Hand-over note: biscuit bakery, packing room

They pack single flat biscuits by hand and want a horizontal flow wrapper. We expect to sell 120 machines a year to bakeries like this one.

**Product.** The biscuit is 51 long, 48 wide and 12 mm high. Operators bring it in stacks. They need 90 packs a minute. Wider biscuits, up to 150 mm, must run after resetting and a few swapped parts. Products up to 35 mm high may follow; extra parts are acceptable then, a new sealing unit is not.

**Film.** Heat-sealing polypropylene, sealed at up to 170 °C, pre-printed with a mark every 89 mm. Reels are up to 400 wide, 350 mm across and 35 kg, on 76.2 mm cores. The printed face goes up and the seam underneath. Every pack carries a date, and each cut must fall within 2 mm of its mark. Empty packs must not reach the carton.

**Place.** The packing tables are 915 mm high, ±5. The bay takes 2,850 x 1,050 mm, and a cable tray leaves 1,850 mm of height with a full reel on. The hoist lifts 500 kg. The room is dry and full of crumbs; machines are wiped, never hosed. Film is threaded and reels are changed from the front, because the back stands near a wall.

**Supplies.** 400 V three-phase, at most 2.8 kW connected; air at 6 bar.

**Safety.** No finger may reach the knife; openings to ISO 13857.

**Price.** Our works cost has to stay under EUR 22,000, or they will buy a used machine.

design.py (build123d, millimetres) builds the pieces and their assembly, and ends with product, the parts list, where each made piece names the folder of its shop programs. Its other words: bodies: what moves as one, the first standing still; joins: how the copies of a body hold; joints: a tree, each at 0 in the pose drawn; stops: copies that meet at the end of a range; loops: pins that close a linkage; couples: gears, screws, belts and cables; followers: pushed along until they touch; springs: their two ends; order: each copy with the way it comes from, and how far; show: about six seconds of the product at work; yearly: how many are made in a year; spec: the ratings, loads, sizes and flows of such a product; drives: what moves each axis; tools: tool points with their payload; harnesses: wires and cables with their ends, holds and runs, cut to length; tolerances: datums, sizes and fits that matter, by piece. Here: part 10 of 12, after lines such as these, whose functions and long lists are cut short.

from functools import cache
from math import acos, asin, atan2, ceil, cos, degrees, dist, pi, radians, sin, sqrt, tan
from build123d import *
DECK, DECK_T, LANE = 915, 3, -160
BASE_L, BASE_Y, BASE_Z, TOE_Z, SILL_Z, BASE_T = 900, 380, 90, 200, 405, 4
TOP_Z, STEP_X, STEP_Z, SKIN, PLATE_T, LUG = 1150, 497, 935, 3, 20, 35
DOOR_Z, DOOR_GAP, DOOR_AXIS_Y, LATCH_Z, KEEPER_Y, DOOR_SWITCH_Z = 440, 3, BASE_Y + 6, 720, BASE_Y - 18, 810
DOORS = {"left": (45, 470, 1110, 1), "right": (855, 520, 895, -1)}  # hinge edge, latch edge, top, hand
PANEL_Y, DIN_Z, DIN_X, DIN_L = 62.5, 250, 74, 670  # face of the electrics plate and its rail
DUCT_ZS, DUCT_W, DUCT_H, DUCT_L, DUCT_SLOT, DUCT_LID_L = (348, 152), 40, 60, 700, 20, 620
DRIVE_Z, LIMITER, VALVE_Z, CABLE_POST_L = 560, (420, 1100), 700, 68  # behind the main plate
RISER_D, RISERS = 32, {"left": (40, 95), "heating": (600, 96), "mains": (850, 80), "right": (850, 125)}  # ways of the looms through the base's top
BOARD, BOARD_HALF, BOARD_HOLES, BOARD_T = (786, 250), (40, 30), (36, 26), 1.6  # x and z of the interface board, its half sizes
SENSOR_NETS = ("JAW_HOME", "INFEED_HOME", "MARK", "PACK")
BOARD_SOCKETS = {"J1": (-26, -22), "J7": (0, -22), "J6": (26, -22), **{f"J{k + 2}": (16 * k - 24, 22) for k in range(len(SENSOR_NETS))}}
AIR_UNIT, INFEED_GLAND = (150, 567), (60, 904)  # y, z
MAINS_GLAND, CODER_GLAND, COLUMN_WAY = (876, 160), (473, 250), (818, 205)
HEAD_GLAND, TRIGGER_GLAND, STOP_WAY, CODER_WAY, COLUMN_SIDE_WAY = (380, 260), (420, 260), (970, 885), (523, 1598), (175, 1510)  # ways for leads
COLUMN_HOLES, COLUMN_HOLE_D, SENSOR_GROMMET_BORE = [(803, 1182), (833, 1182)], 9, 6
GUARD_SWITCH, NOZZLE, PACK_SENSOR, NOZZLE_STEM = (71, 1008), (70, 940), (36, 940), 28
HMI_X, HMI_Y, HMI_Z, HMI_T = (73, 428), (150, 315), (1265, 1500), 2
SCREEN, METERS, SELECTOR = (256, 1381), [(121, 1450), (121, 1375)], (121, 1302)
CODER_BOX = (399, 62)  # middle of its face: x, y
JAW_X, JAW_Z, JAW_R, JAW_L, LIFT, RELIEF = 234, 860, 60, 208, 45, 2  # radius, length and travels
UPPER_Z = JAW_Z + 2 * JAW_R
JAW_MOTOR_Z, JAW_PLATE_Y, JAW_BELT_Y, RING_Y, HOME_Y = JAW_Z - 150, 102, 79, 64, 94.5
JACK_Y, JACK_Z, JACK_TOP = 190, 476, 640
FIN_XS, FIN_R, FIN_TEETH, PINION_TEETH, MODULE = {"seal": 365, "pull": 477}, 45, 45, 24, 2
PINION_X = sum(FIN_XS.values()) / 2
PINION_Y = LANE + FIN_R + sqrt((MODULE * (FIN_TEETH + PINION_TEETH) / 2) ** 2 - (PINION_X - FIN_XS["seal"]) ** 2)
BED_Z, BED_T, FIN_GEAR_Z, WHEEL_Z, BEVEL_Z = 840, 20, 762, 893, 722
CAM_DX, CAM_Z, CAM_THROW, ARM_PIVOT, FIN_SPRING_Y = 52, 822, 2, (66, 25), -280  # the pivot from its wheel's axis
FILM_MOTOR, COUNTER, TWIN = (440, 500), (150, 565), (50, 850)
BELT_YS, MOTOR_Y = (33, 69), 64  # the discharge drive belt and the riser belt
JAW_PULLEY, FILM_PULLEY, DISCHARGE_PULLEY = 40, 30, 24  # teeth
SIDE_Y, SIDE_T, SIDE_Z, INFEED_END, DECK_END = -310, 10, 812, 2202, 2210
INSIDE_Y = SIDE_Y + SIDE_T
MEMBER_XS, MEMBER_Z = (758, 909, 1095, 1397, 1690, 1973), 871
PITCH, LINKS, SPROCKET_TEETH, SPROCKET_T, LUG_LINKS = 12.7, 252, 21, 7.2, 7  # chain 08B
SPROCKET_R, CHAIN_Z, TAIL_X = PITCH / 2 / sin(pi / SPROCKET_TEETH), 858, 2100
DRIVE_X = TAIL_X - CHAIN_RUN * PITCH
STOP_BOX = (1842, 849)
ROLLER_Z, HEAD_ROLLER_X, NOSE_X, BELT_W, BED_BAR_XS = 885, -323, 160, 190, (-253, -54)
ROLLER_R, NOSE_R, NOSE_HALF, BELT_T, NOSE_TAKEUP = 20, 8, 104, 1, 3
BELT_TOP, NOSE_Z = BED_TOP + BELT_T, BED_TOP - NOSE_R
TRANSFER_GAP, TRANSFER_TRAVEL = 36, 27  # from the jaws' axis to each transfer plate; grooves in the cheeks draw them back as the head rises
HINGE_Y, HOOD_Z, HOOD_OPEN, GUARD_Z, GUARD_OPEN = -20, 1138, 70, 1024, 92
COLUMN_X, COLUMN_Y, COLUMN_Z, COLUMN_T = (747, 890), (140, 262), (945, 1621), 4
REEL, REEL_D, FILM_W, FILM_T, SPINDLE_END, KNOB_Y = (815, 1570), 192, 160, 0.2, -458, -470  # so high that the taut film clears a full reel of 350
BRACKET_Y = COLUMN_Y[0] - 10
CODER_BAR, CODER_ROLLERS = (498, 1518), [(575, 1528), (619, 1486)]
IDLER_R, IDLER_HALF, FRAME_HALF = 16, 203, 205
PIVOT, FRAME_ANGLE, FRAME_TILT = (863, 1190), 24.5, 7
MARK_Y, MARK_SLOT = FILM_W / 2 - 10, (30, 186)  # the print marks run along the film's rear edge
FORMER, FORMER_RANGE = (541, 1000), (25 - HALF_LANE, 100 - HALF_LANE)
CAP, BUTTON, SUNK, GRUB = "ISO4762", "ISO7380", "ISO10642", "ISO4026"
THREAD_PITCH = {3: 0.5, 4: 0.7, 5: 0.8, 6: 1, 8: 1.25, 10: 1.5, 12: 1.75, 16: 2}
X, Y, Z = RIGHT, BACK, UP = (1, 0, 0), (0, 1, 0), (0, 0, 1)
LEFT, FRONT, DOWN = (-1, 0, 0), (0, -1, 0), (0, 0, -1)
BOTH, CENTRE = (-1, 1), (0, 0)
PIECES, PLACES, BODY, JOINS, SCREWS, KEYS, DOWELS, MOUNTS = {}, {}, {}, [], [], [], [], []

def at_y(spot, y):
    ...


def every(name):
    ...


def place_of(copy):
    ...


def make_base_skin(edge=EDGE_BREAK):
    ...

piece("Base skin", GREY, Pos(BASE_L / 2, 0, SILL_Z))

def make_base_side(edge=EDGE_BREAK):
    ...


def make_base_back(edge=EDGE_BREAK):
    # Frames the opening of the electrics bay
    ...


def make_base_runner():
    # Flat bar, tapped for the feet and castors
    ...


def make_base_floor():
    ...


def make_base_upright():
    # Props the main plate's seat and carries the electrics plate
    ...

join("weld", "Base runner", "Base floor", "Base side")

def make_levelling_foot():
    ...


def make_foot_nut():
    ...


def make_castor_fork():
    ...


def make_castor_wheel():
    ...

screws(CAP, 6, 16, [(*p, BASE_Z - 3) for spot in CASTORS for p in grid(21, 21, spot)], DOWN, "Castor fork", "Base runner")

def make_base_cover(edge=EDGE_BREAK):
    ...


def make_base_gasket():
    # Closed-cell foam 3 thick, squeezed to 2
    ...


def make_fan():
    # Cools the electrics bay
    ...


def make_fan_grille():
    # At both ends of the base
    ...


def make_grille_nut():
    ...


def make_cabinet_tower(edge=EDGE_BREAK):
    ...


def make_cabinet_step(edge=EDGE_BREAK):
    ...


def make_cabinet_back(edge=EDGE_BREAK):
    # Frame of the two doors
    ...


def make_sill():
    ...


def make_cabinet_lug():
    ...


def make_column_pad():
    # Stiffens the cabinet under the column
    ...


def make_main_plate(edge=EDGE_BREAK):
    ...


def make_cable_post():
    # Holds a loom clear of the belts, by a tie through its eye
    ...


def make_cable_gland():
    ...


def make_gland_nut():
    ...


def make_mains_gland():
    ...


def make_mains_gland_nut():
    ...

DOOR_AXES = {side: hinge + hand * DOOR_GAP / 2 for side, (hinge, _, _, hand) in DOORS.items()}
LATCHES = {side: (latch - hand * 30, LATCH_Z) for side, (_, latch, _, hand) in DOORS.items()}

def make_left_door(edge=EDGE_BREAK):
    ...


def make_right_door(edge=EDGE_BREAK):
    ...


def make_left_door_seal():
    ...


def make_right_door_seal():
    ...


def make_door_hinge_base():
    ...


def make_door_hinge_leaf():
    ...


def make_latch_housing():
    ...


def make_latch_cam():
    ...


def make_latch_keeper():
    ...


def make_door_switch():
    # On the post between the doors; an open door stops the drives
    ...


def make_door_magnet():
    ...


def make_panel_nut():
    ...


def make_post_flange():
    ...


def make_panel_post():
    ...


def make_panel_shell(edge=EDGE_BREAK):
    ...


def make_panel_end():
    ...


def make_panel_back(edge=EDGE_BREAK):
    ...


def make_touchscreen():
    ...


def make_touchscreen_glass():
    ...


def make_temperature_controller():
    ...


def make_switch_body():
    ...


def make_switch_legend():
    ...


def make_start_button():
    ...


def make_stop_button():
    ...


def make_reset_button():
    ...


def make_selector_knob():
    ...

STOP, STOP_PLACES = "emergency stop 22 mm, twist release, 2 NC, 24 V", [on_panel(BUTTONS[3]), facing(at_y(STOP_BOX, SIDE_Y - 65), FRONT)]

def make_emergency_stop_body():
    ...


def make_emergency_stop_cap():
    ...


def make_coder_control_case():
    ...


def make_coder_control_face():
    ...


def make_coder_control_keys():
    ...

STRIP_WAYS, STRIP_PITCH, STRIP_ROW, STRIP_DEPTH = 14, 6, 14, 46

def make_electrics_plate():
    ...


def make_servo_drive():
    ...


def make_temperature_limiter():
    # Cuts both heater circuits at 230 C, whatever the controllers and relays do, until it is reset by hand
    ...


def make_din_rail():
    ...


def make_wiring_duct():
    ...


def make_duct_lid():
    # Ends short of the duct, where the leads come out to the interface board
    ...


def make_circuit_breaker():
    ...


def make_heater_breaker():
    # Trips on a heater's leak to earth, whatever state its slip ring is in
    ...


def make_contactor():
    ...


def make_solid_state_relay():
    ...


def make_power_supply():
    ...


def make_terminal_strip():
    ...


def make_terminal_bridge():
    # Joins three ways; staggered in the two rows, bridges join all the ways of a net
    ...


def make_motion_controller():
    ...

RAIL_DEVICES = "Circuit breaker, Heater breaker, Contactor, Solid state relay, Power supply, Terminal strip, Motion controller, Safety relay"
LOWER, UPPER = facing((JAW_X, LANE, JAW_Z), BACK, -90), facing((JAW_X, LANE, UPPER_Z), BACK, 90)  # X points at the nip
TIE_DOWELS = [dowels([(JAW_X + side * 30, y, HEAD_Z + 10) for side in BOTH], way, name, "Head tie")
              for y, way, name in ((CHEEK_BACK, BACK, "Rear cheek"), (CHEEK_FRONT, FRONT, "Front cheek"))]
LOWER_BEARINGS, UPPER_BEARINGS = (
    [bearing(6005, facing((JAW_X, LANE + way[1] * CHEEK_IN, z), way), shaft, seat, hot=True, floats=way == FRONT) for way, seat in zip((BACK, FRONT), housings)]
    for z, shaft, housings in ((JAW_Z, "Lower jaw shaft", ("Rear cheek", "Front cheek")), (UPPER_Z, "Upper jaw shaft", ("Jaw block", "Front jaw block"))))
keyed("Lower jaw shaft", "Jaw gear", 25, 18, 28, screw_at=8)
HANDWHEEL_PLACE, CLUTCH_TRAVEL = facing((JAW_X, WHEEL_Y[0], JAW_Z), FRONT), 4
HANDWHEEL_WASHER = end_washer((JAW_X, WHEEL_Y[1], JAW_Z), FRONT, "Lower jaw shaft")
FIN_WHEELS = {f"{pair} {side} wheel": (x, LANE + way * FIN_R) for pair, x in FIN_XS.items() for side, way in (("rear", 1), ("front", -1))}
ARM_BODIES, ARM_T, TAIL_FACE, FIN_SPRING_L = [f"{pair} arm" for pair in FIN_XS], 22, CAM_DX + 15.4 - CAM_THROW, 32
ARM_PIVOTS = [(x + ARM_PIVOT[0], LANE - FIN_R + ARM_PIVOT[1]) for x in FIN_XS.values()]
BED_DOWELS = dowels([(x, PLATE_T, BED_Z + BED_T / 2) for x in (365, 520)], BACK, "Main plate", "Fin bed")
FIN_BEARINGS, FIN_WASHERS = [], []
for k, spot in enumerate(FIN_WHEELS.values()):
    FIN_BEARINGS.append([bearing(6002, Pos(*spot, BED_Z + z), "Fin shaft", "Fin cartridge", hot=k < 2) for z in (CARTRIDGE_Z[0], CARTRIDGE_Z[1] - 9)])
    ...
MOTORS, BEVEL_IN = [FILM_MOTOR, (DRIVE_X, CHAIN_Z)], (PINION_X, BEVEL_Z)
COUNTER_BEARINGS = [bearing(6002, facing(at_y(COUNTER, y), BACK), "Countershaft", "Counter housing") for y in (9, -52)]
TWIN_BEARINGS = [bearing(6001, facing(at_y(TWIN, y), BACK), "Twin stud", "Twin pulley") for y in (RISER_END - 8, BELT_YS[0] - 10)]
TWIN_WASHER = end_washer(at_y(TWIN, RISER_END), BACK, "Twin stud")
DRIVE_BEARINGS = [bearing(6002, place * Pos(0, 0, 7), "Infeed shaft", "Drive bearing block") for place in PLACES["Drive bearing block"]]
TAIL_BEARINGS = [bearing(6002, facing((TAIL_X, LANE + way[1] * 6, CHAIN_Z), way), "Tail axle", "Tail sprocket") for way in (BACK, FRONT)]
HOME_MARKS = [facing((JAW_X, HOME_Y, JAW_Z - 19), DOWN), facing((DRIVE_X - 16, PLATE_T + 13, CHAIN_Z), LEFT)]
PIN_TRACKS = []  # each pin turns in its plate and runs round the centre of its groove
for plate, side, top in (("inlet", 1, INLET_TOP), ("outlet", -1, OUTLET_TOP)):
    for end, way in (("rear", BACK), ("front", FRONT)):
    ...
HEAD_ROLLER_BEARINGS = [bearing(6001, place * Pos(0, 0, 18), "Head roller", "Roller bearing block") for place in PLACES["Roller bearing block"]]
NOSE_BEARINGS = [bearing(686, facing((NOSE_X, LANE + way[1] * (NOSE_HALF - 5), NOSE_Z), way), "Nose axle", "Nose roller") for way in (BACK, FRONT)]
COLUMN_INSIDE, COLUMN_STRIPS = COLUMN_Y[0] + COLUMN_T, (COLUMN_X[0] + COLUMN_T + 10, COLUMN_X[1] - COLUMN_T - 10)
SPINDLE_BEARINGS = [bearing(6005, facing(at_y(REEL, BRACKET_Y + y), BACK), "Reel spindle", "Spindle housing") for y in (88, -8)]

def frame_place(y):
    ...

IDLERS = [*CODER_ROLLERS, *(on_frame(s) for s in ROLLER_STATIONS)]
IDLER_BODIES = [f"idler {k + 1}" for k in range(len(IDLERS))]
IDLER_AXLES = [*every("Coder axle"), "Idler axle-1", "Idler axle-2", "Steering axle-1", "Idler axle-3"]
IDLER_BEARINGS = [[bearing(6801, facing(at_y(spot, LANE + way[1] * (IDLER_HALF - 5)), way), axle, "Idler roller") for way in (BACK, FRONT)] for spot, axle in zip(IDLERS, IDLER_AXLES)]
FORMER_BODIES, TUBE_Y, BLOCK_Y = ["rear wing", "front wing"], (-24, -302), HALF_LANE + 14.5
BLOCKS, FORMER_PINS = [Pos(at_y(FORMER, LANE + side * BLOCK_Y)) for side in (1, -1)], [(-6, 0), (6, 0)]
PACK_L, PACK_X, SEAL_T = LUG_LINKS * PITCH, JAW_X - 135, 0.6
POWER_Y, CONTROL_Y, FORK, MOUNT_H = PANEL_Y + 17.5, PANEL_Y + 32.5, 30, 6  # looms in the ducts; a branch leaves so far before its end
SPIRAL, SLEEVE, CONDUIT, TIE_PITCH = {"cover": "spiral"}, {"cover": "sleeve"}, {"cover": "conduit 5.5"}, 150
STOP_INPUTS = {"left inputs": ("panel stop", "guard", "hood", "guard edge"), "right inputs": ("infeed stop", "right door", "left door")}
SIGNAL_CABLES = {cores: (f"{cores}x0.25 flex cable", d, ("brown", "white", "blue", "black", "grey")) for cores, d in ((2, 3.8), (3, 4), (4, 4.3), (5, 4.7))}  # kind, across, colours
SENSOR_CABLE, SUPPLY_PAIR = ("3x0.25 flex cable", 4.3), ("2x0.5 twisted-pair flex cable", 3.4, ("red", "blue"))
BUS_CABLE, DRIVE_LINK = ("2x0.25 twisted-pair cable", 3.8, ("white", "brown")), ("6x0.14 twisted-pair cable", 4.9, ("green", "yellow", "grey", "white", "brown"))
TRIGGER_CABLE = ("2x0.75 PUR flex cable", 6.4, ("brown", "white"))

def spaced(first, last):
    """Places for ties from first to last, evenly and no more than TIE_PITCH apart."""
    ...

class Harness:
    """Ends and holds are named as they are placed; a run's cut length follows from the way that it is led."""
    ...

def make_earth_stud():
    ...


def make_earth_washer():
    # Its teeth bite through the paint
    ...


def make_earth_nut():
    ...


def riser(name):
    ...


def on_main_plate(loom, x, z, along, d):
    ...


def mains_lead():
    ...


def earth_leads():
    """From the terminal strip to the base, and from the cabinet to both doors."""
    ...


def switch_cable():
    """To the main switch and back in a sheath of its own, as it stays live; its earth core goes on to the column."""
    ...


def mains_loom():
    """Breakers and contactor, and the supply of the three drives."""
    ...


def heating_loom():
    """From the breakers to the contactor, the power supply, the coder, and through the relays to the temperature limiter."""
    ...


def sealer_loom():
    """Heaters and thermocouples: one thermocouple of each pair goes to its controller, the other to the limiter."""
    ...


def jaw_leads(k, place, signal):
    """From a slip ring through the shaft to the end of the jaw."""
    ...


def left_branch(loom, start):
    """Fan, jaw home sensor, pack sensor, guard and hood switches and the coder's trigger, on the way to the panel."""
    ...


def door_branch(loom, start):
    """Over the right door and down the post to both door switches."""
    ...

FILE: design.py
def right_branch(loom, start):
    """Reject valve, drives, infeed home sensor, door switches, print-mark sensor and the stop button on the infeed."""
    x, y, near = BASE_L - SKIN - MOUNT_H - 8, 110, RISERS["right"]
    wall = lambda z: loom.mount("Cabinet step", (BASE_L - SKIN, y, z), LEFT, Z, 16)
    fork = loom.run(start, ((near[0] - 45, CONTROL_Y, DUCT_ZS[1]), RIGHT), ((*near, DUCT_ZS[1] + 60), UP), riser("right"), wall(510), loom.hold((x, y, 570), Z), **SPIRAL)
    loom.run(fork, loom.end("valve", "Reject valve", (BASE_L - SKIN - 15, AIR_UNIT[0], VALVE_Z - 60), DOWN, "lead"))
    fork = top = loom.run(fork, loom.hold((x, y, DRIVE_Z + 85), Z), **SPIRAL)
    for k, place in reversed(list(enumerate(PLACES["Servo drive"], 1))):
        fork = loom.run(fork, loom.hold((place.position.X + 35, y, DRIVE_Z + 130), X))
        loom.run(fork, loom.end(f"drive {k}", "Servo drive", (place.position.X, y, DRIVE_Z + 75), UP, "pluggable 3.81 10", row=Y, keyed="its place on the loom"))
    loom.run(fork, *(on_main_plate(loom, *spot, Z, 4.4) for spot in ((590, 730), (535, 810))), loom.end("infeed home", "Home sensor", (HOME_MARKS[1] * Pos(0, 0, 54)).position, LEFT, "lead"))
    fork = loom.run(top, wall(770), loom.hold((x, y, 800), Z), **SPIRAL)
    door_branch(loom, fork)
    bar, hole = PLACES["Sensor bar"][0], COLUMN_HOLES[0]
    tie = loom.run(fork, ((COLUMN_WAY[0], COLUMN_WAY[1] - 14, STEP_Z - 12), UP), loom.mount("Column", (hole[0], COLUMN_INSIDE, 1090), BACK, Z, 4.4))
    tie = loom.run(tie, ((hole[0] + 4, COLUMN_INSIDE + 22, hole[1] - 22), UP), (at_y(hole, COLUMN_INSIDE), FRONT), ((bar * Pos(0, FRAME_HALF + 5, 22)).position, FRONT),
                   loom.hold((bar * Pos(0, 168, 13.3)).position, Y, tie="Sensor bar-1"), slack=3)
    loom.run(tie, loom.end("mark", "Mark sensor", (bar * Pos(0, MARK_Y + 16, 21)).position, BACK, "M8 3", fitted_in_place=True))
    loom.end("infeed stop", "Emergency stop body", (STOP_PLACES[1] * Pos(0, 0, -44)).position, BACK, row=X, pitch=4.5)
    loom.run(fork, ((BASE_L - 45, INFEED_GLAND[0] + 10, INFEED_GLAND[1] - 35), UP), ((BASE_L - 12, *INFEED_GLAND), RIGHT), loom.gland((BASE_L, *INFEED_GLAND)),
             ((BASE_L + 28, *INFEED_GLAND), RIGHT), (at_y(STOP_WAY, 0), FRONT), (at_y(STOP_WAY, -SIDE_T), FRONT),
             *(loom.mount("Cross member", (MEMBER_XS[1] + 10, v, 853), RIGHT, Y, 8) for v in (-110, -220)),
             *(loom.mount("Infeed front side", (u, INSIDE_Y, 828), BACK, X, 8) for u in spaced(1020, 1760)),
             ((STOP_BOX[0] - 22, INSIDE_Y + 22, STOP_BOX[1] - 4), RIGHT), (at_y(STOP_BOX, INSIDE_Y), FRONT), "infeed stop", **CONDUIT)


def control_loom():
    """All that runs on 24 V."""
    loom = Harness("Control")
    fed = {("supply",): 2.2, ("controller", "safety"): 1.1, ("J1",): 0.2, ("fan",): 0.25, ("screen", "jaw meter", "fin meter"): 0.6}
    forks = loom.comb(1, CONTROL_Y, ("strip", "Terminal strip-2", STRIP_PITCH), ("supply", "Power supply-1", 8), ("jaw relay", "Solid state relay-1", 10), ("fin relay", "Solid state relay-2", 10),
                      *((name, "Safety relay-1", 3.5, slots) for slots, name in enumerate(("left inputs", "safety", "right inputs"), -1)),
                      ("controller", "Motion controller-1", 5), ("coil", "Contactor-1", 10), nets=(*("+24V", "0V") * len(fed), "+24V"))
    last = loom.run(forks[-1], loom.hold((BOARD[0] - 50, CONTROL_Y, DUCT_ZS[1]), X), **{"in": "Wiring duct-2"})
    left_branch(loom, forks[0])
    right_branch(loom, last)
    for v in sorted({v for _, v in BOARD_SOCKETS.values()}, reverse=True):
        last = loom.run(last, *[((BOARD[0] - 15, PANEL_Y + 66, DUCT_ZS[1]), BACK)] * (v > 0), loom.hold((BOARD[0], PANEL_Y + 100, BOARD[1] - v - 40), Z))
        for ref in (ref for ref, spot in BOARD_SOCKETS.items() if spot[1] == v):
            loom.run(last, loom.socket(ref))
    for k, (loads, amps) in enumerate(fed.items()):
        pins = [f"strip.{2 * k + 1}", *(f"{load}.1" for load in loads)]
        for first, second in zip(pins, pins[1:]):
            loom.link(SUPPLY_PAIR, first, second, amps, "+24V", "0V")
    buttons = ("start", "stop", "reset", "selector")
    loom.wire("+24V", "0.5 mm2 red", 0.04, "strip.11", *(f"{button}.1" for button in buttons))
    for button, pin in zip(buttons, (3, 4, 6, 5)):
        loom.wire(button.upper(), "0.5 mm2 violet", 0.01, f"{button}.2", f"controller.{pin}")
    for zone in ("jaw", "fin"):
        loom.link(SIGNAL_CABLES[2], f"{zone} meter.3", f"{zone} relay.1", 0.02, *(f"{zone.upper()}_RELAY{sign}" for sign in "+-"))
    for k, (sensor, net) in enumerate(zip(("jaw home", "infeed home", "mark", "pack"), SENSOR_NETS)):
        cores = (("+24V_SENSORS", 1, 1, "brown"), (net, 4, 2, "black"), ("0V", 3, 3, "blue"))  # pins and colours to IEC 60947-5-2
        loom.cable(*SENSOR_CABLE, sensor, f"J{k + 2}", *((*core, 0.03) for core in cores))
    loom.link(SIGNAL_CABLES[2], "valve.1", "J6.1", 0.09, "VALVE", "+24V_SENSORS")
    loom.link(SIGNAL_CABLES[5], "J7.1", "controller.8", 0.01, *SENSOR_NETS, "REJECT")
    loom.link(BUS_CABLE, "controller.13", "screen.3", 0.05, "RS485_A", "RS485_B")
    loom.link(TRIGGER_CABLE, "controller.17", "coder.3", 0.01, "0V", "PRINT")
    for inputs, switches in STOP_INPUTS.items():
        for k, switch in enumerate(switches):
            loom.link(SIGNAL_CABLES[4], f"{switch}.1", f"{inputs}.{4 * k + 1}", 0.03, *(f"{switch.upper().replace(' ', '_')}_{contact}" for contact in (11, 12, 21, 22)))
    torque, bus = ("TORQUE_A", "TORQUE_B", "0V"), ("CAN_H", "CAN_L")
    loom.link(SIGNAL_CABLES[2], "controller.6", "safety.3", 0.01, "RESET", "SAFE")
    loom.link(SUPPLY_PAIR, "safety.5", "coil.1", 0.2, "COIL", "0V")
    loom.link(SIGNAL_CABLES[3], "safety.7", "drive 3.1", 0.06, *torque)
    loom.link(BUS_CABLE, "controller.15", "drive 3.4", 0.05, *bus)
    for k in (3, 2):
        loom.link(DRIVE_LINK, f"drive {k}.6", f"drive {k - 1}.1", 0.05, *torque, *bus)

def servo_cables(k, axis, motor, frame, length, amps):
    """The motor's and the encoder's cable of one axis; the jaw servo's hang in a bow that follows the head."""
    drive, case = PLACES["Servo drive"][k], place_of(motor)
    for n, (what, socket, by, plug) in enumerate((("motor", (-12, 10, 160), "pluggable 5.08 4", "M17 4"), ("encoder", (11, -33, 155), "D-sub 9", "M12 8"))):
        lead = Harness(f"{axis} {what}")
        start = lead.end("drive", f"Servo drive-{k + 1}", (drive * Pos(socket)).position, BACK, by, row=Z, keyed="coding pegs")
        lead.end("servo", motor, (case * Pos(frame / 2 + 14, 0, length - 43 + 30 * n)).position, Plane(case).x_dir, plug)
        if BODY[motor] == "head":
            x = STEP_X - 14 + 22 * n
            start = lead.run(start, ((635 + 22 * n, 265 + 22 * n, 485), (-1, 0, -2)), lead.mount("Base skin", (546, 285 + 22 * n, SILL_Z), UP, X, 7),
                             ((x, BASE_Y - 45, 510), (0, 1, 2)), lead.mount("Cabinet back", (x, BASE_Y - SKIN, 610), FRONT, Z, 7))
        lead.run(start, "servo", slack=35)
        cores = [(net, pin, pin, colour, amps * (net != "PE")) for pin, (net, colour) in enumerate((("U", "brown"), ("V", "black"), ("W", "grey"), ("PE", "green-yellow")), 1)]
        if what == "encoder":
            cores = [(net, pin, pin, colour, 0.1) for pin, (net, colour) in enumerate((("+5V", "red"), ("GND", "black"), ("DATA+", "green"), ("DATA-", "yellow")), 1)]
        lead.cable(*(("4x0.75 screened flex cable", 6.9), ("4x0.25 screened flex cable", 5.2))[n], "drive", "servo", *cores)


def coder_cable():
    """From the coder's control through the cabinet and the column, and in a loop from the bracket to the head."""
    lead, (x, z), (u, v) = Harness("Coder"), CODER_WAY, COLUMN_SIDE_WAY
    lead.end("control", "Coder control case", (HEAD_GLAND[0], CODER_BOX[1] + 110, TOP_Z + 60), BACK, "M17 7", fitted_in_place=True)  # power plug for 630 V, six poles and a leading earth
    lead.end("head", "Coder head", (CODER_BAR[0] + 25, LANE - 32, CODER_BAR[1] + 80), BACK, "lead")
    lead.run("control", ((*HEAD_GLAND, TOP_Z + 28), DOWN), lead.gland((*HEAD_GLAND, TOP_Z)), ((*HEAD_GLAND, TOP_Z - 15), DOWN), ((450, 290, 950), DOWN), ((STEP_X, 290, 905), RIGHT),
             lead.mount("Cabinet step", (600, 290, STEP_Z - SKIN), DOWN, X, 8), ((760, 250, 875), RIGHT), ((COLUMN_WAY[0] - 14, COLUMN_WAY[1] + 8, STEP_Z - 12), UP),
             ((COLUMN_WAY[0] - 14, COLUMN_WAY[1] + 8, COLUMN_Z[0]), UP), *(lead.mount("Column", (COLUMN_X[0] + COLUMN_T, 240, h), RIGHT, Z, 8) for h in spaced(1080, 1410)),
             ((COLUMN_X[0] + 36, u, v - 32), UP), ((COLUMN_X[0], u, v), LEFT), lead.mount("Coder bracket", (660, COLUMN_Y[0], z - 20), BACK, X, 8),
             ((x + 40, COLUMN_Y[0] + 46, z), LEFT), ((x, COLUMN_Y[0] + 6, z), FRONT), lead.hold((x, (BRACKET_Y + COLUMN_Y[0]) / 2, z), Y, by="Coder grommet-1"), ((x, -20, z + 18), FRONT), "head", cover="white sleeve")
    cores = (("HEAT", "brown", 0.2), ("N", "blue", 0.2), ("PE", "green-yellow", 0), ("A+", "red", 1), ("A-", "pink", 1), ("B+", "black", 1), ("B-", "grey", 1))
    lead.cable("7x0.5 600 V flex cable", 7, "control", "head", *((net, k, k, *rest) for k, (net, *rest) in enumerate(cores, 1)))


def air_hoses():
    ports = [(BASE_L - SKIN - 34, AIR_UNIT[0], VALVE_Z + side * 9) for side in BOTH]
    feed, blast = Harness("Air to the valve"), Harness("Air to the nozzle")
    feed.run(feed.end("from", "Air regulator", (BASE_L - 14, *AIR_UNIT), LEFT, "fitting"), ((BASE_L - 75, AIR_UNIT[0], 635), UP), feed.end("to", "Reject valve", ports[0], LEFT, "fitting"))
    blast.run(blast.end("from", "Reject valve", ports[1], LEFT, "fitting"), ((780, AIR_UNIT[0], 810), UP),
              *(blast.mount("Cabinet step", (x, AIR_UNIT[0], STEP_Z - SKIN), DOWN, X, 6) for x in (670, 520)),
              ((NOZZLE[0] + 90, AIR_UNIT[0], NOZZLE[1]), LEFT), (at_y(NOZZLE, 50), FRONT), blast.end("to", "Reject nozzle", at_y(NOZZLE, NOZZLE_STEM), BACK, "fitting"))
    for hose in (feed, blast):
        hose.cable("PU hose 6x4", 6, "from", "to")


mains_lead()
earth_leads()
switch_cable()
mains_loom()
heating_loom()
sealer_loom()
jaw_leads(0, LOWER, "JAW_TC")
jaw_leads(1, UPPER, "JAW_LIMIT")
control_loom()
servo_cables(0, "Jaw", "Jaw servo case-1", 80, 230, 4.5)
servo_cables(1, "Film", "Servo case-1", 60, 193, 2.8)
servo_cables(2, "Infeed", "Servo case-2", 60, 193, 2.8)
coder_cable()
air_hoses()


# ---- Order of assembly. Keys go in before their hubs, screws as soon as all that they hold is there, and tie mounts once their wall is welded in.
MOUNT_REACH = LUG + 10
MOUTHS = {"Cabinet tower-1": (350, -60, 700), "Column-1": (COLUMN_WAY[0], COLUMN_Y[1] + 60, 1200), "Panel shell-1": at_y(SCREEN, HMI_Y[1] + 60)}  # before the open sides of the housings


def put(names, way=UP, travel=100, **how):
    step = {"put": [copy for name in names.split(", ") for copy in every(name)]}
    return {**step, **how} if how else {**step, "from": way, "travel": travel}


def group(name, way, travel, *steps, then=(), **how):
    move = {"path": [Vector(way) * travel, *then]} if then else {"from": way, "travel": travel}
    return {"group": name, "steps": steps, "then": {"put": [f"@{name}"], **move, **how}}


def key_of(shaft, hub):
    key = next(k for k in KEYS if k["shaft"] in every(shaft) and k["hub"] in every(hub))
    return put(key["copy"], Plane(key["place"]).x_dir, 10)


@cache
def weldment(copy):
    """All copies that are welded into one with this."""
    found = {copy}
    while more := {c for *pair, how in JOINS if how == "weld" and found & set(pair) for c in pair} - found:
        found |= more
    return found


def fastened(steps, done):
    order, there = [], set()
    for step in steps:
        inner, new = fastened(step["steps"], done) if "group" in step else (None, set(step["put"]))
        for key in KEYS:
            if key["hub"] in new and key["shaft"] in there and key["copy"] not in done:
                order.append(key_of(key["shaft"], key["hub"]))
        order += [{"group": step["group"], "steps": inner}, step["then"]] if inner else [step]
        there |= new
        done |= new
        ready = {}
        for mount in MOUNTS:
            if mount["copy"] not in done and there >= weldment(mount["on"]):
                clear = place_of(mount["copy"]).position + Vector(mount["way"]) * MOUNT_REACH
                then = tuple(tuple(Vector(mouth) - clear) for wall, mouth in MOUTHS.items() if wall in weldment(mount["on"]))
                ready.setdefault((mount["way"], MOUNT_REACH if then else MOUNT_H + 2, then), []).append(mount["copy"])
                done.add(mount["copy"])
        for screw in SCREWS:
            if screw["copy"] not in done and there >= {*screw["through"], screw["into"]}:
                ready.setdefault((screw["way"], screw["length"] + (14 if screw["standard"] == GRUB else screw["sunk"] + 2), screw["then"]), []).append(screw["copy"])
                done.add(screw["copy"])
        for (way, travel, then), names in ready.items():
            order.append({"put": names, **({"path": [Vector(way) * travel, *then]} if then else {"from": way, "travel": travel})})
    return order, there


def earthed(k, *way, **how):
    return [put(f"Earth {part}-{k}", *way, **how) for part in ("washer", "nut")]


def wheel_unit(k):
    low, high = FIN_BEARINGS[k - 1]
    return put(f"Fin cartridge-{k}"), put(f"Fin shaft-{k}", UP, 160), put(low, DOWN), put(high)


def idler(k, way, travel):
    rear, front = IDLER_BEARINGS[k - 1]
    return group(f"idler {k}", way, travel, put(f"Idler roller-{k}"), put(IDLER_AXLES[k - 1], BACK, 500), put(rear, BACK, 120), put(front, FRONT))


FRAME_STEPS = [
    put("Base floor"), put("Base runner"), put("Base upright"), put("Base side-1", LEFT), put("Base side-2", RIGHT), put("Base back", BACK), put("Base skin", UP, 400), put("Sill"),
    group("cabinet step", UP, 100, put("Cabinet step"), put("Column pad", DOWN), put("Cabinet lug-7, Cabinet lug-8, Cabinet lug-9", FRONT)),
    group("cabinet tower", UP, 100, put("Cabinet tower"), put(", ".join(every("Cabinet lug")[:6]), FRONT)),
    group("cabinet back", BACK, 100, put("Cabinet back"), put("Latch keeper", FRONT)), put("Castor fork, Castor wheel", DOWN),
    put("Earth stud-1, Earth stud-2", BACK, 30), *earthed(1, path=[(0, -30, 0), (-80, 0, 0)]), *earthed(2, FRONT, 40), put("Door switch", FRONT, 40),
    *(group(f"foot {k}", DOWN, 60, put(f"Levelling foot-{k}"), put(f"Foot nut-{k}")) for k in range(1, 5)),
    put("Cable gland-1", RIGHT), put("Gland nut-1", LEFT), put("Cable gland-2, Cable gland-3, Cable gland-4"), put("Grommet", UP, 20), put("Gland nut-2, Gland nut-3, Gland nut-4", path=[(0, 0, -60), (-60, 0, 0)]),
    put("Mains gland", BACK), put("Mains gland nut", path=[(0, -30, 0), (-80, 0, 0)]),
    group("main plate", FRONT, 150, put("Main plate"), put("Cable post, Twin stud, Sensor post, Temperature limiter", BACK), put("Head rail", FRONT), put("Head carriage", UP, 320), put("Head stop", FRONT),
          put("Guard switch, Guard switch shaft, Hood switch, Cover stay", FRONT),
          group("twin pulley", BACK, 60, put("Twin pulley"), put(TWIN_BEARINGS[0], BACK), put("Twin spacer", FRONT), put(TWIN_BEARINGS[1], FRONT)), put(TWIN_WASHER, BACK))]
HEAD_STEPS = [
    put("Height shaft bracket", BACK, 400), put("Height shaft", path=[(120, 0, 0), (0, 300, 0)]), put("Height knob", LEFT), put("Slip coupling", path=[(30, 0, 0), (0, 300, 0)]),
    put("Jack case, Jack spindle, Jack worm", path=[(60, 0, 0), (0, 0, 60), (0, 300, 0)]),
    group("head frame", FRONT, 200, put("Rear cheek"), put("Head arm", BACK), put("Head tie", FRONT), put(TIE_DOWELS[0], BACK), put("Shutter post", BACK), put("Slot shutter", BACK, 150)),
    group("lower jaw", FRONT, 300, put("Lower jaw shaft"), put("Jaw earth washer-1", DOWN), put("Jaw insulator-1"), put("Lower jaw"), put("Blade shim-1, Jaw earth washer-2"), put("Anvil"),
          put("Jaw heater-1, Jaw thermocouple-1", BACK, 220), put("Pack carrier", DOWN),
          put(LOWER_BEARINGS[0], BACK, 160), put(LOWER_BEARINGS[1], FRONT, 200)),
    group("upper jaw", FRONT, 300, put("Upper jaw shaft"), put("Jaw earth washer-3"), put("Jaw insulator-2", DOWN), put("Upper jaw", DOWN), put("Blade shim-2, Jaw earth washer-4", DOWN), put("Knife", DOWN),
          put("Jaw heater-2, Jaw thermocouple-2", BACK, 220),
          put(UPPER_BEARINGS[0], BACK, 160), put(UPPER_BEARINGS[1], FRONT), put("Jaw block", BACK, 160), put("Front jaw block", FRONT), put("Jaw yoke"), put("Gap rod")),
    *(group(plate.lower(), FRONT, 300, put(plate), put(f"Transfer pin-{2 * k + 1}", BACK), put(f"Transfer pin-{2 * k + 2}", FRONT)) for k, plate in enumerate(("Inlet plate", "Outlet plate"))),
    put("Front cheek", FRONT, 200), put(TIE_DOWELS[1], FRONT),
    put("Jaw spring"), put("Head bridge", UP, 40), put("Gap nut-1, Gap nut-2"), put("Gap nut-3, Gap nut-4"), put("Pressure screw"), put("Pressure lock nut"),
    put("Jaw gear", FRONT, 200), put("Split gear", FRONT), put("Split gear ring", FRONT), put("Gear guard post", FRONT), put("Gear guard", FRONT, 200),
    put("Slip ring rotor, Slip ring stator", BACK, 400), group("slip ring strap", BACK, 400, put("Slip ring strap")), put("Slip ring post", BACK, 400), put("Slip ring plate", BACK, 400),
    group("jaw belt", BACK, 400, put("Jaw pulley, Torque limiter"), put("Jaw belt", in_place="threaded")), put("Home sensor-1", path=[(0, 0, -42), (0, 400, 0)]), put("Sensor nut-1", DOWN, 20),
    group("jaw servo", BACK, 400, put("Jaw motor plate"), put("Jaw servo case, Jaw servo shaft", BACK), key_of("Jaw servo shaft", "Torque limiter"),
          put("Lift gusset-1", LEFT), put("Lift gusset-2", RIGHT), put("Lift foot", DOWN))]
FIN_STEPS = [
    group("bevel gearbox", FRONT, 150, put("Bevel case, Bevel input, Bevel output"), put("Fin pinion")),
    group("fin sealer", UP, 200, put("Fin bed"), put("Deck post"),
          *(group(f"rear wheel {k}", DOWN, 120, *wheel_unit(k)) for k in (1, 3)),
          *(group(f"front wheel {k}", DOWN, 120, *wheel_unit(k), put(f"Fin arm-{k // 2}", DOWN)) for k in (2, 4)),
          put("Arm stud", DOWN), put("Fin spring", RIGHT, 20), put("Spring lug", RIGHT, 20),
          *(group(f"fin heater {k}", UP, 100, put(f"Heater cup-{k}"), put(f"Fin heater-{k}, Fin brush ring-{k}")) for k in (1, 2)),
          *(step for k in range(1, 5) for step in (put(f"Fin gear-{k}", DOWN), put(f"Fin wheel-{k}"), put(FIN_WASHERS[k - 1])))),
    put(BED_DOWELS, path=[(0, 180, 0), (-100, 0, 0)])]
INFEED_STEPS = [
    group("infeed", FRONT, 400, put("Infeed rear side"), put("Cross member, Drive bearing block-1, Takeup block-2, Infeed end", FRONT), put("Chain rail"),
          group("infeed shaft", FRONT, 300, put("Infeed shaft"), put("Drive sprocket", FRONT, 200), put(DRIVE_BEARINGS[0], BACK), put(DRIVE_BEARINGS[1], FRONT)),
          group("tail sprocket", FRONT, 300, put("Tail sprocket"), put("Tail axle", FRONT, 200), put(TAIL_BEARINGS[0], BACK, 160), put(TAIL_BEARINGS[1], FRONT, 160)),
          put("Lug chain", in_place="opened"), put(", ".join(every("Lug")[:17]), path=[(0, -13, 0), (0, 0, 60)]), put(", ".join(every("Lug")[17:]), FRONT, 200),
          put(", ".join(every("Lug clip")[:34]), UP, 60), put(", ".join(every("Lug clip")[34:]), path=[(0, 0, 6), (0, -200, 0)]),
          group("front side", FRONT, 100, put("Infeed front side"), put("Drive bearing block-2, Takeup block-1, Opening cam", BACK), put("Cam collar, Cover post", FRONT),
                group("stop box", FRONT, 100, put("Stop box"), put("Emergency stop body-2, Emergency stop cap-2", FRONT), put("Panel nut-8", BACK))),
          key_of("Infeed shaft", "Infeed coupling")),
    *FIN_STEPS, put("Infeed coupling", BACK, 400), put("Home sensor-2", path=[(-25, 0, 0), (0, 60, 0), (40, 0, 0)]), put("Sensor nut-2", LEFT, 30),
    group("infeed servo", BACK, 50, put("Motor plate-2"), put("Servo case-2, Servo shaft-2", BACK), key_of("Servo shaft-2", "Infeed coupling"),
          put(", ".join(every("Motor post")[4:]), FRONT), then=[(0, 0, -40)]),
    *(group(f"{side.lower()} fin deck", RIGHT, 18, put(f"{side} fin deck"), put(f"Inlet ledge-{k}", DOWN), then=[(0, 0, 15), (22, 0, 0), (0, 0, 90)]) for k, side in enumerate(("Front", "Rear"), 1)),
    *(group(f"{side.lower()} former deck", UP, 100, put(f"{side} former deck"), put(f"Former floor-{k}", DOWN)) for k, side in enumerate(("Front", "Rear"), 1)),
    put("Front deck, Rear deck"), group("front guide", UP, 100, put("Side guide-1"), put("Stack guide")), put("Side guide-2"),
    group("tail cover", UP, 100, put("Tail cover top"), put("Tail cover arch", DOWN), put("Tail cover side-1", FRONT), put("Tail cover side-2", BACK)),
    group("chain guard", DOWN, 100, put("Chain guard"), put("Chain guard end", RIGHT)),
    put("Front strap spacer", FRONT), put("Rear strap spacer", BACK),
    group("magazine", UP, 200, put("Magazine crossbar-1"), put("Magazine bar-1", FRONT), put("Magazine bar-2", BACK), put("Magazine crossbar-2"), put("Magazine table"),
          put("Magazine strap", DOWN), put("Chute post"), put("Chute stay", BACK), put("Chute post cap"),
          group("chute", (-0.6, 0, 0.8), 100, put("Chute floor"), put("Chute wall", BACK), put("Chute bar", RIGHT), put("Gate post", BACK), put("Gate bar", LEFT)),
          put("Gate clamp", LEFT), put("Gate", DOWN))]
DISCHARGE_STEPS = [
    group("discharge", LEFT, 18, put("Discharge rear side"), put("Bed bar, Takeup bar, Roller bearing block-1", FRONT),
          group("head roller", FRONT, 200, put("Head roller"), put(HEAD_ROLLER_BEARINGS[0], BACK), put(HEAD_ROLLER_BEARINGS[1], FRONT)),
          group("nose roller", UP, 100, put("Nose roller"), put("Nose axle", FRONT, 300), put(NOSE_BEARINGS[0], BACK), put(NOSE_BEARINGS[1], FRONT), put("Nose arm-1", FRONT), put("Nose arm-2", BACK)),
          put("Discharge belt", in_place="threaded"),  # slack, over the nose while this is tipped up; the bed then slides in and locks it down
          put("Discharge bed", FRONT, 300), put("Roller bearing block-2", FRONT), put("Discharge front side", FRONT), put("Discharge pulley", BACK), then=[(0, 0, 22), (-600, 0, 0)]),
    put("Edge switch", DOWN, 200), put("Reject nozzle, Pack sensor", FRONT),
    group("countershaft", FRONT, 150, put("Countershaft"), put(COUNTER_BEARINGS[0], BACK), put(COUNTER_BEARINGS[1], FRONT), put("Counter housing", FRONT)),
    group("film belt", BACK, 60, put("Film pulley-1, Film pulley-2, Film pulley-3"), put("Film belt", in_place="threaded")), put("Film pulley-4", BACK, 60),
    group("film servo", BACK, 90, put("Motor plate-1"), put("Servo case-1, Servo shaft-1", BACK), key_of("Servo shaft-1", "Film pulley-1"),
          put(", ".join(every("Motor post")[:4]), FRONT), then=[(-50, 0, 0)]),
    *(put(belt, in_place="threaded") for belt in ("Discharge drive belt", "Riser belt")),
    put("Belt guard post", BACK), group("belt guard", LEFT, 400, put("Belt guard"), put("Belt guard end", LEFT))]
FILM_STEPS = [
    group("column", UP, 100, put("Column foot"), put("Column"), put("Column strip", BACK), put("Column cap"),
          put("Earth stud-5", RIGHT, 30), *earthed(5, path=[(-40, 0, 0), (0, 100, 0)])),
    put("Main switch, Main switch knob", LEFT), put("Column grommet", LEFT, 20), put("Sensor grommet", BACK, 150),
    group("coder", FRONT, 100, put("Coder bracket"), put("Coder grommet", BACK, 20), put("Coder bar", FRONT), idler(1, FRONT, 100), idler(2, FRONT, 100), put("Coder head, Coder ink roll", FRONT, 300),
          put("Coder thumb screw", LEFT), put("Coder plate", FRONT)),
    group("spindle", FRONT, 150, put("Spindle housing"), put(SPINDLE_BEARINGS[0], BACK), put("Spindle spacer", FRONT), put(SPINDLE_BEARINGS[1], FRONT), put("Reel spindle", FRONT, 150), put("Spindle washer", BACK)),
    put("Brake drum", FRONT, 620), put("Brake anchor, Brake post, Frame beam, Pivot boss", FRONT), put("Pivot rod", FRONT), put("Brake rod", UP, 70), put("Cord sleeve", UP, 20), put("Brake cord", in_place="threaded"),
    put("Brake spring", DOWN, 40), put("Brake nut", DOWN, 40), put("Former bracket", FRONT),
    group("former", UP, 150, put("Former slide"), put("Former tube", FRONT),
          group("width screw", FRONT, 350, put("Width screw"), put("Right hand nut", BACK, 130), put("Left hand nut", FRONT, 150)),
          put("Former block-1", FRONT, 250), put("Crown holder", FRONT, 200), put("Former block-2", FRONT, 150), put("Former pin", LEFT), put("Former bush", FRONT), put("Width knob", FRONT),
          group("crown", DOWN, 120, put("Former crown"), put("Crown rod")), put("Rear wing, Front wing", DOWN)),
    group("roller frame", FRONT, 500, put("Rear roller bar"), *(idler(k, FRONT, 100) for k in range(3, 7)), put("Sensor bar, Web bar, Pivot tube", FRONT),
          put("Mark sensor", Plane(frame_place(0)).z_dir), put("Front roller bar", FRONT), put("Steering link-1", FRONT), put("Steering link-2", BACK),
          put("Web bar knob", BACK), put("Clamp lever-2", FRONT)),
    group("frame link", FRONT, 100, put("Frame link"), put("Tilt stop pin", BACK)), put("Clamp lever-1", FRONT)]
ELECTRIC_STEPS = [
    put("Fan", path=[(100, 0, 0), (0, 0, -50), (0, 300, 0)]), put("Fan grille-1", LEFT), put("Fan grille-2", RIGHT), put("Grille nut", LEFT),
    group("electrics", BACK, 400, put("Electrics plate"), put("Board standoff", FRONT), put("DIN rail, Wiring duct, Interface board", BACK), put(RAIL_DEVICES, BACK),
          put("Terminal bridge", BACK)),
    put("Air regulator, Air regulator knob, Air shutoff knob", RIGHT), put("Reject valve", LEFT), put("Servo drive", BACK, 400),
    group("panel post", UP, 100, put("Post flange-1"), put("Panel post"), put("Post flange-2")),
    group("panel box", UP, 100, put("Panel shell"), put("Panel end-1", LEFT), put("Panel end-2", RIGHT)),
    put("Touchscreen, Touchscreen glass", FRONT), put("Temperature controller", FRONT), put("Emergency stop body-1, Emergency stop cap-1", FRONT),
    put("Switch body, Switch legend, Start button, Stop button, Reset button, Selector knob", FRONT), put(", ".join(every("Panel nut")[2:7]), BACK),
    put("Coder control case, Coder control face, Coder control keys", FRONT, 200)]
GUARD_STEPS = [
    group("tray", DOWN, 130, put("Tray"), put("Tray nut", BACK), put("Tray end-1", LEFT), put("Tray end-2", RIGHT)),
    group("head cover", FRONT, 450, put("Head cover"), put("Head cover end", LEFT)),
    group("fin cover", FRONT, 100, put("Fin cover"), put("Fin cover end", RIGHT), put("Cover cap", FRONT)), put("Handwheel, Handwheel hub, Handwheel ring, Handwheel handle cap", FRONT), put(HANDWHEEL_WASHER, FRONT),
    group("guard", LEFT, 16, put("Guard rail"), put("Guard arm", BACK), put("Guard hinge block-1, Guard hinge arm-1", LEFT), put("Guard hinge block-2, Guard hinge arm-2", LEFT),
          put("Tunnel hanger", DOWN), put("Discharge tunnel, Fin tunnel", DOWN), put("Tunnel washer, Inner baffle", DOWN), put("Tunnel baffle", LEFT), put("Fin baffle", RIGHT),
          put("Guard striker", FRONT), then=[(0, 0, 300)]),
    group("hood", UP, 300, put("Hood top"), put("Hood side-1", LEFT), put("Hood side-2", RIGHT), put("Mouth plate", DOWN, 130), put("Hood magnet", LEFT),
          put("Hood hinge block-1, Hood hinge arm-1", LEFT), put("Hood hinge block-2, Hood hinge arm-2", RIGHT)),
    put("Duct lid", BACK, 300), put("Column back, Panel back, Base gasket", BACK), put("Base cover", BACK),
    *(group(f"{side} door", (-hand, 0, 0), 20, put(f"{side.title()} door"), put(f"Earth stud-{k + 3}", BACK), *earthed(k + 3, FRONT), put(f"Door magnet-{k + 1}, {side.title()} door seal", FRONT),
            put(", ".join(f"Door hinge {half}-{2 * k + n}" for half in ("base", "leaf") for n in (1, 2)), BACK),
            put(f"Latch housing-{k + 1}", BACK), put(f"Panel nut-{k + 1}", FRONT), put(f"Latch cam-{k + 1}", FRONT),
            then=[(0, 100, 0)], turn={"at": (latch, KEEPER_Y, LATCH_Z), "axis": UP, "angle": -7 * hand}) for k, (side, (_, latch, _, hand)) in enumerate(DOORS.items())),
    put("Core cone-1", FRONT, 450), put("Film reel", FRONT, 450), put("Core cone-2", FRONT, 300), put("Clamp sleeve", FRONT, 300), put("Clamp disc", FRONT), put("Spindle knob", FRONT), put("Film web", in_place="threaded"),
    put("Pack", LEFT, 600)]


# ---- Axes
def hinge(body, at, axis, on="frame", **more):
    return {"name": body, "type": "hinge", "on": on, "moves": body, "at": at, "axis": axis, **more}


def slide(body, at, axis, travel, on="frame", **more):
    return {"name": body, "type": "slide", "on": on, "moves": body, "at": at, "axis": axis, "range": travel, **more}


def couple(follows, drive, first, second, **how):
    return {"follows": follows, "drive": drive, "between": [first, second], **how}


def stop(joint, at, first, second):
    return {"joint": joint, "at": at, "between": [first, second]}


JOINTS = [
    hinge("infeed", (DRIVE_X, LANE, CHAIN_Z), FRONT), hinge("tail sprocket", (TAIL_X, LANE, CHAIN_Z), FRONT),
    hinge("film servo", at_y(FILM_MOTOR, MOTOR_Y), FRONT), hinge("bevel input", at_y(BEVEL_IN, 0), FRONT), hinge("pinion", (PINION_X, PINION_Y, BEVEL_Z), UP),
    *(hinge(f"{pair} cam", (x + CAM_DX, SIDE_Y, CAM_Z), FRONT, holds_by="hand") for pair, x in FIN_XS.items()),
    *(hinge(body, (*spot, CAM_Z), UP, range=[0, 2]) for body, spot in zip(ARM_BODIES, ARM_PIVOTS)),
    *(hinge(wheel, (*spot, BED_Z), UP, BODY[cartridge]) for (wheel, spot), cartridge in zip(FIN_WHEELS.items(), every("Fin cartridge"))),
    hinge("countershaft", at_y(COUNTER, 0), FRONT), hinge("twin pulley", at_y(TWIN, BELT_YS[0]), FRONT),
    hinge("discharge roller", (HEAD_ROLLER_X, LANE, ROLLER_Z), FRONT), hinge("nose roller", (NOSE_X, LANE, NOSE_Z), FRONT),
    slide("pack", (PACK_X, LANE, BELT_TOP), LEFT, [0, PACK_X - HEAD_ROLLER_X], loose=True),
    slide("head", (JAW_X, 0, JAW_Z), UP, [0, LIFT], holds_by=["Jack case-1", "Jack spindle-1"]), hinge("height knob", (JAW_X, JACK_Y, JACK_Z), RIGHT),
    slide("inlet plate", PLACES["Inlet plate"][0].position, RIGHT, [0, TRANSFER_TRAVEL]),
    slide("outlet plate", PLACES["Outlet plate"][0].position, LEFT, [0, TRANSFER_TRAVEL]),
    *(hinge(pin, centre, BACK, "head") for pin, _, _, centre in PIN_TRACKS),
    slide("yoke", (JAW_X, LANE, UPPER_Z), UP, [0, RELIEF], "head"),
    hinge("lower jaw", (JAW_X, LANE, JAW_Z), FRONT, "head"), hinge("upper jaw", (JAW_X, LANE, UPPER_Z), FRONT, "yoke"),
    hinge("jaw servo", (JAW_X, JAW_PLATE_Y, JAW_MOTOR_Z), FRONT, "head"),
    slide("handwheel", HANDWHEEL_PLACE.position, BACK, [0, CLUTCH_TRAVEL], "lower jaw", type="turn-slide", holds_by="hand"),
    hinge("reel", at_y(REEL, BRACKET_Y), FRONT),
    hinge("roller frame", at_y(PIVOT, LANE), FRONT, range=[-FRAME_TILT, FRAME_TILT], holds_by=["Frame link-1", "Front roller bar-1"]),
    *(hinge(body, at_y(spot, LANE), FRONT, BODY[axle]) for body, spot, axle in zip(IDLER_BODIES, IDLERS, IDLER_AXLES)),
    hinge("width knob", at_y(FORMER, LANE), FRONT, range=[round(360 * end / THREAD_PITCH[12]) for end in FORMER_RANGE]),
    slide("rear wing", BLOCKS[0].position, BACK, FORMER_RANGE), slide("front wing", BLOCKS[1].position, FRONT, FORMER_RANGE),
    hinge("guard", (JAW_X, HINGE_Y, GUARD_Z), LEFT, range=[0, GUARD_OPEN], holds_by=["Guard hinge block-1", "Guard hinge arm-1"]),
    hinge("hood", (JAW_X, HINGE_Y, HOOD_Z), LEFT, range=[0, HOOD_OPEN], holds_by=["Hood hinge block-1", "Hood hinge arm-1"], after={"guard": GUARD_OPEN}),
    *(hinge(f"{side} door", (DOOR_AXES[side], DOOR_AXIS_Y, LATCHES[side][1]), (0, 0, DOORS[side][3]), range=[0, 180], after={f"{side} latch": 90}) for side in DOORS),
    *(hinge(f"{side} latch", at_y(LATCHES[side], BASE_Y), BACK, f"{side} door", range=[0, 90], holds_by=[f"Latch housing-{k + 1}", f"Latch cam-{k + 1}"]) for k, side in enumerate(DOORS))]
STOPS = [
    stop("head", 0, "Head carriage-1", "Head stop-1"), stop("head", LIFT, "Head carriage-2", "Head stop-2"),
    stop("yoke", 0, "Gap nut-1", "Head bridge-1"), stop("yoke", RELIEF, "Jaw yoke-1", "Head bridge-1"),
    *(stop("handwheel.slide", end, "Handwheel-1", "Handwheel hub-1") for end in (0, CLUTCH_TRAVEL)),
    *(stop("roller frame", end * FRAME_TILT, "Front roller bar-1", "Tilt stop pin-1") for end in BOTH),
    *(stop(body, end, f"Former pin-{pin}", "Former tube-1") for body, pins in zip(FORMER_BODIES, ((1, 2), (4, 3))) for end, pin in zip(FORMER_RANGE, pins)),
    *(stop("guard", end, "Guard hinge arm-1", "Guard hinge block-1") for end in (0, GUARD_OPEN)),
    *(stop("hood", end, "Hood hinge arm-1", "Hood hinge block-1") for end in (0, HOOD_OPEN)),
    *(stop(f"{side} door", 180, f"Door hinge leaf-{2 * k + 1}", f"Door hinge base-{2 * k + 1}") for k, side in enumerate(DOORS)),
    *(stop(f"{side} latch", end, f"Latch cam-{k + 1}", f"Latch housing-{k + 1}") for k, side in enumerate(DOORS) for end in (0, 90))]
COUPLES = [
    couple("tail sprocket", "infeed", "Tail sprocket-1", "Drive sprocket-1", belt="Lug chain-1"),
    couple("bevel input", "film servo", "Film pulley-2", "Film pulley-1", belt="Film belt-1"),
    couple("pinion", "bevel input", "Bevel output-1", "Bevel input-1", ratio=1, unit=True),
    *(couple(f"{pair} rear wheel", "pinion", f"Fin gear-{2 * k + 1}", "Fin pinion-1", ratio=-PINION_TEETH / FIN_TEETH) for k, pair in enumerate(FIN_XS)),
    *(couple(f"{pair} front wheel", f"{pair} rear wheel", f"Fin gear-{2 * k + 2}", f"Fin gear-{2 * k + 1}", ratio=-1) for k, pair in enumerate(FIN_XS)),
    couple("countershaft", "film servo", "Film pulley-3", "Film pulley-1", belt="Film belt-1"),
    couple("twin pulley", "countershaft", "Twin pulley-1", "Film pulley-4", belt="Riser belt-1"),
    couple("discharge roller", "twin pulley", "Discharge pulley-1", "Twin pulley-1", belt="Discharge drive belt-1"),
    couple("nose roller", "discharge roller", "Nose roller-1", "Head roller-1", belt="Discharge belt-1"),
    couple("upper jaw", "lower jaw", "Split gear-1", "Jaw gear-1", ratio=-1),
    couple("jaw servo", "lower jaw", "Torque limiter-1", "Jaw pulley-1", belt="Jaw belt-1"),
    couple("height knob", "head", "Jack worm-1", "Jack spindle-1", ratio=360, unit=True),
    couple("rear wing", "width knob", "Right hand nut-1", "Width screw-1", ratio=THREAD_PITCH[12] / 360),
    couple("front wing", "width knob", "Left hand nut-1", "Width screw-1", ratio=THREAD_PITCH[12] / 360, left=True)]


def packs(count):
    """What every axis does while so many packs of one lug pitch are made."""
    film = count * PACK_L
    servo = film / FIN_R * FIN_TEETH / PINION_TEETH
    return {"lower jaw": 360 * count, "handwheel.turn": 360 * count, "infeed": 360 * count * LUG_LINKS / SPROCKET_TEETH, "film servo": degrees(servo),
            "pack": servo * FILM_PULLEY / DISCHARGE_PULLEY * (ROLLER_R + BELT_T / 2), "reel": degrees(2 * film / REEL_D),
            **{body: hand * degrees(film / IDLER_R) for body, hand in zip(IDLER_BODIES, (1, 1, -1, -1, -1, 1))}}


def copies(name, part):
    return [place * part for place in PLACES[name]]


if __name__ == "__main__":
    assembly = Compound(children=[
        *copies("Base skin", make_base_skin()),  # Base skin
        *copies("Base side", make_base_side()),  # Base side
        *copies("Base back", make_base_back()),  # Base back
        *copies("Base runner", make_base_runner()),  # Base runner
        *copies("Base floor", make_base_floor()),  # Base floor
        *copies("Base upright", make_base_upright()),  # Base upright
        *copies("Levelling foot", make_levelling_foot()),  # Levelling foot
        *copies("Foot nut", make_foot_nut()),  # Foot nut
        *copies("Castor fork", make_castor_fork()),  # Castor fork
        *copies("Castor wheel", make_castor_wheel()),  # Castor wheel
        *copies("Base cover", make_base_cover()),  # Base cover
        *copies("Base gasket", make_base_gasket()),  # Base gasket
        *copies("Fan", make_fan()),  # Fan
        *copies("Fan grille", make_fan_grille()),  # Fan grille
        *copies("Grille nut", make_grille_nut()),  # Grille nut
        *copies("Cabinet tower", make_cabinet_tower()),  # Cabinet tower
        *copies("Cabinet step", make_cabinet_step()),  # Cabinet step
        *copies("Cabinet back", make_cabinet_back()),  # Cabinet back
        *copies("Sill", make_sill()),  # Sill
        *copies("Cabinet lug", make_cabinet_lug()),  # Cabinet lug
        *copies("Column pad", make_column_pad()),  # Column pad
        *copies("Main plate", make_main_plate()),  # Main plate
        *copies("Cable post", make_cable_post()),  # Cable post
        *copies("Cable gland", make_cable_gland()),  # Cable gland
        *copies("Gland nut", make_gland_nut()),  # Gland nut
        *copies("Mains gland", make_mains_gland()),  # Mains gland
        *copies("Mains gland nut", make_mains_gland_nut()),  # Mains gland nut
        *copies("Left door", make_left_door()),  # Left door
        *copies("Right door", make_right_door()),  # Right door
        *copies("Left door seal", make_left_door_seal()),  # Left door seal
        *copies("Right door seal", make_right_door_seal()),  # Right door seal
        *copies("Earth stud", make_earth_stud()),  # Earth stud
        *copies("Earth washer", make_earth_washer()),  # Earth washer
        *copies("Earth nut", make_earth_nut()),  # Earth nut
        *copies("Door hinge base", make_door_hinge_base()),  # Door hinge base
        *copies("Door hinge leaf", make_door_hinge_leaf()),  # Door hinge leaf
        *copies("Latch housing", make_latch_housing()),  # Latch housing
        *copies("Latch cam", make_latch_cam()),  # Latch cam
        *copies("Latch keeper", make_latch_keeper()),  # Latch keeper
        *copies("Door switch", make_door_switch()),  # Door switch
        *copies("Door magnet", make_door_magnet()),  # Door magnet
        *copies("Panel nut", make_panel_nut()),  # Panel nut
        *copies("Post flange", make_post_flange()),  # Post flange
        *copies("Panel post", make_panel_post()),  # Panel post
        *copies("Panel shell", make_panel_shell()),  # Panel shell
        *copies("Panel end", make_panel_end()),  # Panel end
        *copies("Panel back", make_panel_back()),  # Panel back
        *copies("Touchscreen", make_touchscreen()),  # Touchscreen
        *copies("Touchscreen glass", make_touchscreen_glass()),  # Touchscreen glass
        *copies("Temperature controller", make_temperature_controller()),  # Temperature controller
        *copies("Switch body", make_switch_body()),  # Switch body

        *copies("Switch legend", make_switch_legend()),  # Switch legend
        *copies("Start button", make_start_button()),  # Start button
        *copies("Stop button", make_stop_button()),  # Stop button
        *copies("Reset button", make_reset_button()),  # Reset button
        *copies("Selector knob", make_selector_knob()),  # Selector knob
        *copies("Emergency stop body", make_emergency_stop_body()),  # Emergency stop body
        *copies("Emergency stop cap", make_emergency_stop_cap()),  # Emergency stop cap
        *copies("Coder control case", make_coder_control_case()),  # Coder control case
        *copies("Coder control face", make_coder_control_face()),  # Coder control face
        *copies("Coder control keys", make_coder_control_keys()),  # Coder control keys
        *copies("Electrics plate", make_electrics_plate()),  # Electrics plate
        *copies("Servo drive", make_servo_drive()),  # Servo drive
        *copies("Temperature limiter", make_temperature_limiter()),  # Temperature limiter
        *copies("DIN rail", make_din_rail()),  # DIN rail
        *copies("Wiring duct", make_wiring_duct()),  # Wiring duct
        *copies("Duct lid", make_duct_lid()),  # Duct lid
        *copies("Circuit breaker", make_circuit_breaker()),  # Circuit breaker
        *copies("Heater breaker", make_heater_breaker()),  # Heater breaker
        *copies("Contactor", make_contactor()),  # Contactor
        *copies("Solid state relay", make_solid_state_relay()),  # Solid state relay
        *copies("Power supply", make_power_supply()),  # Power supply
        *copies("Terminal strip", make_terminal_strip()),  # Terminal strip
        *copies("Terminal bridge", make_terminal_bridge()),  # Terminal bridge
        *copies("Motion controller", make_motion_controller()),  # Motion controller
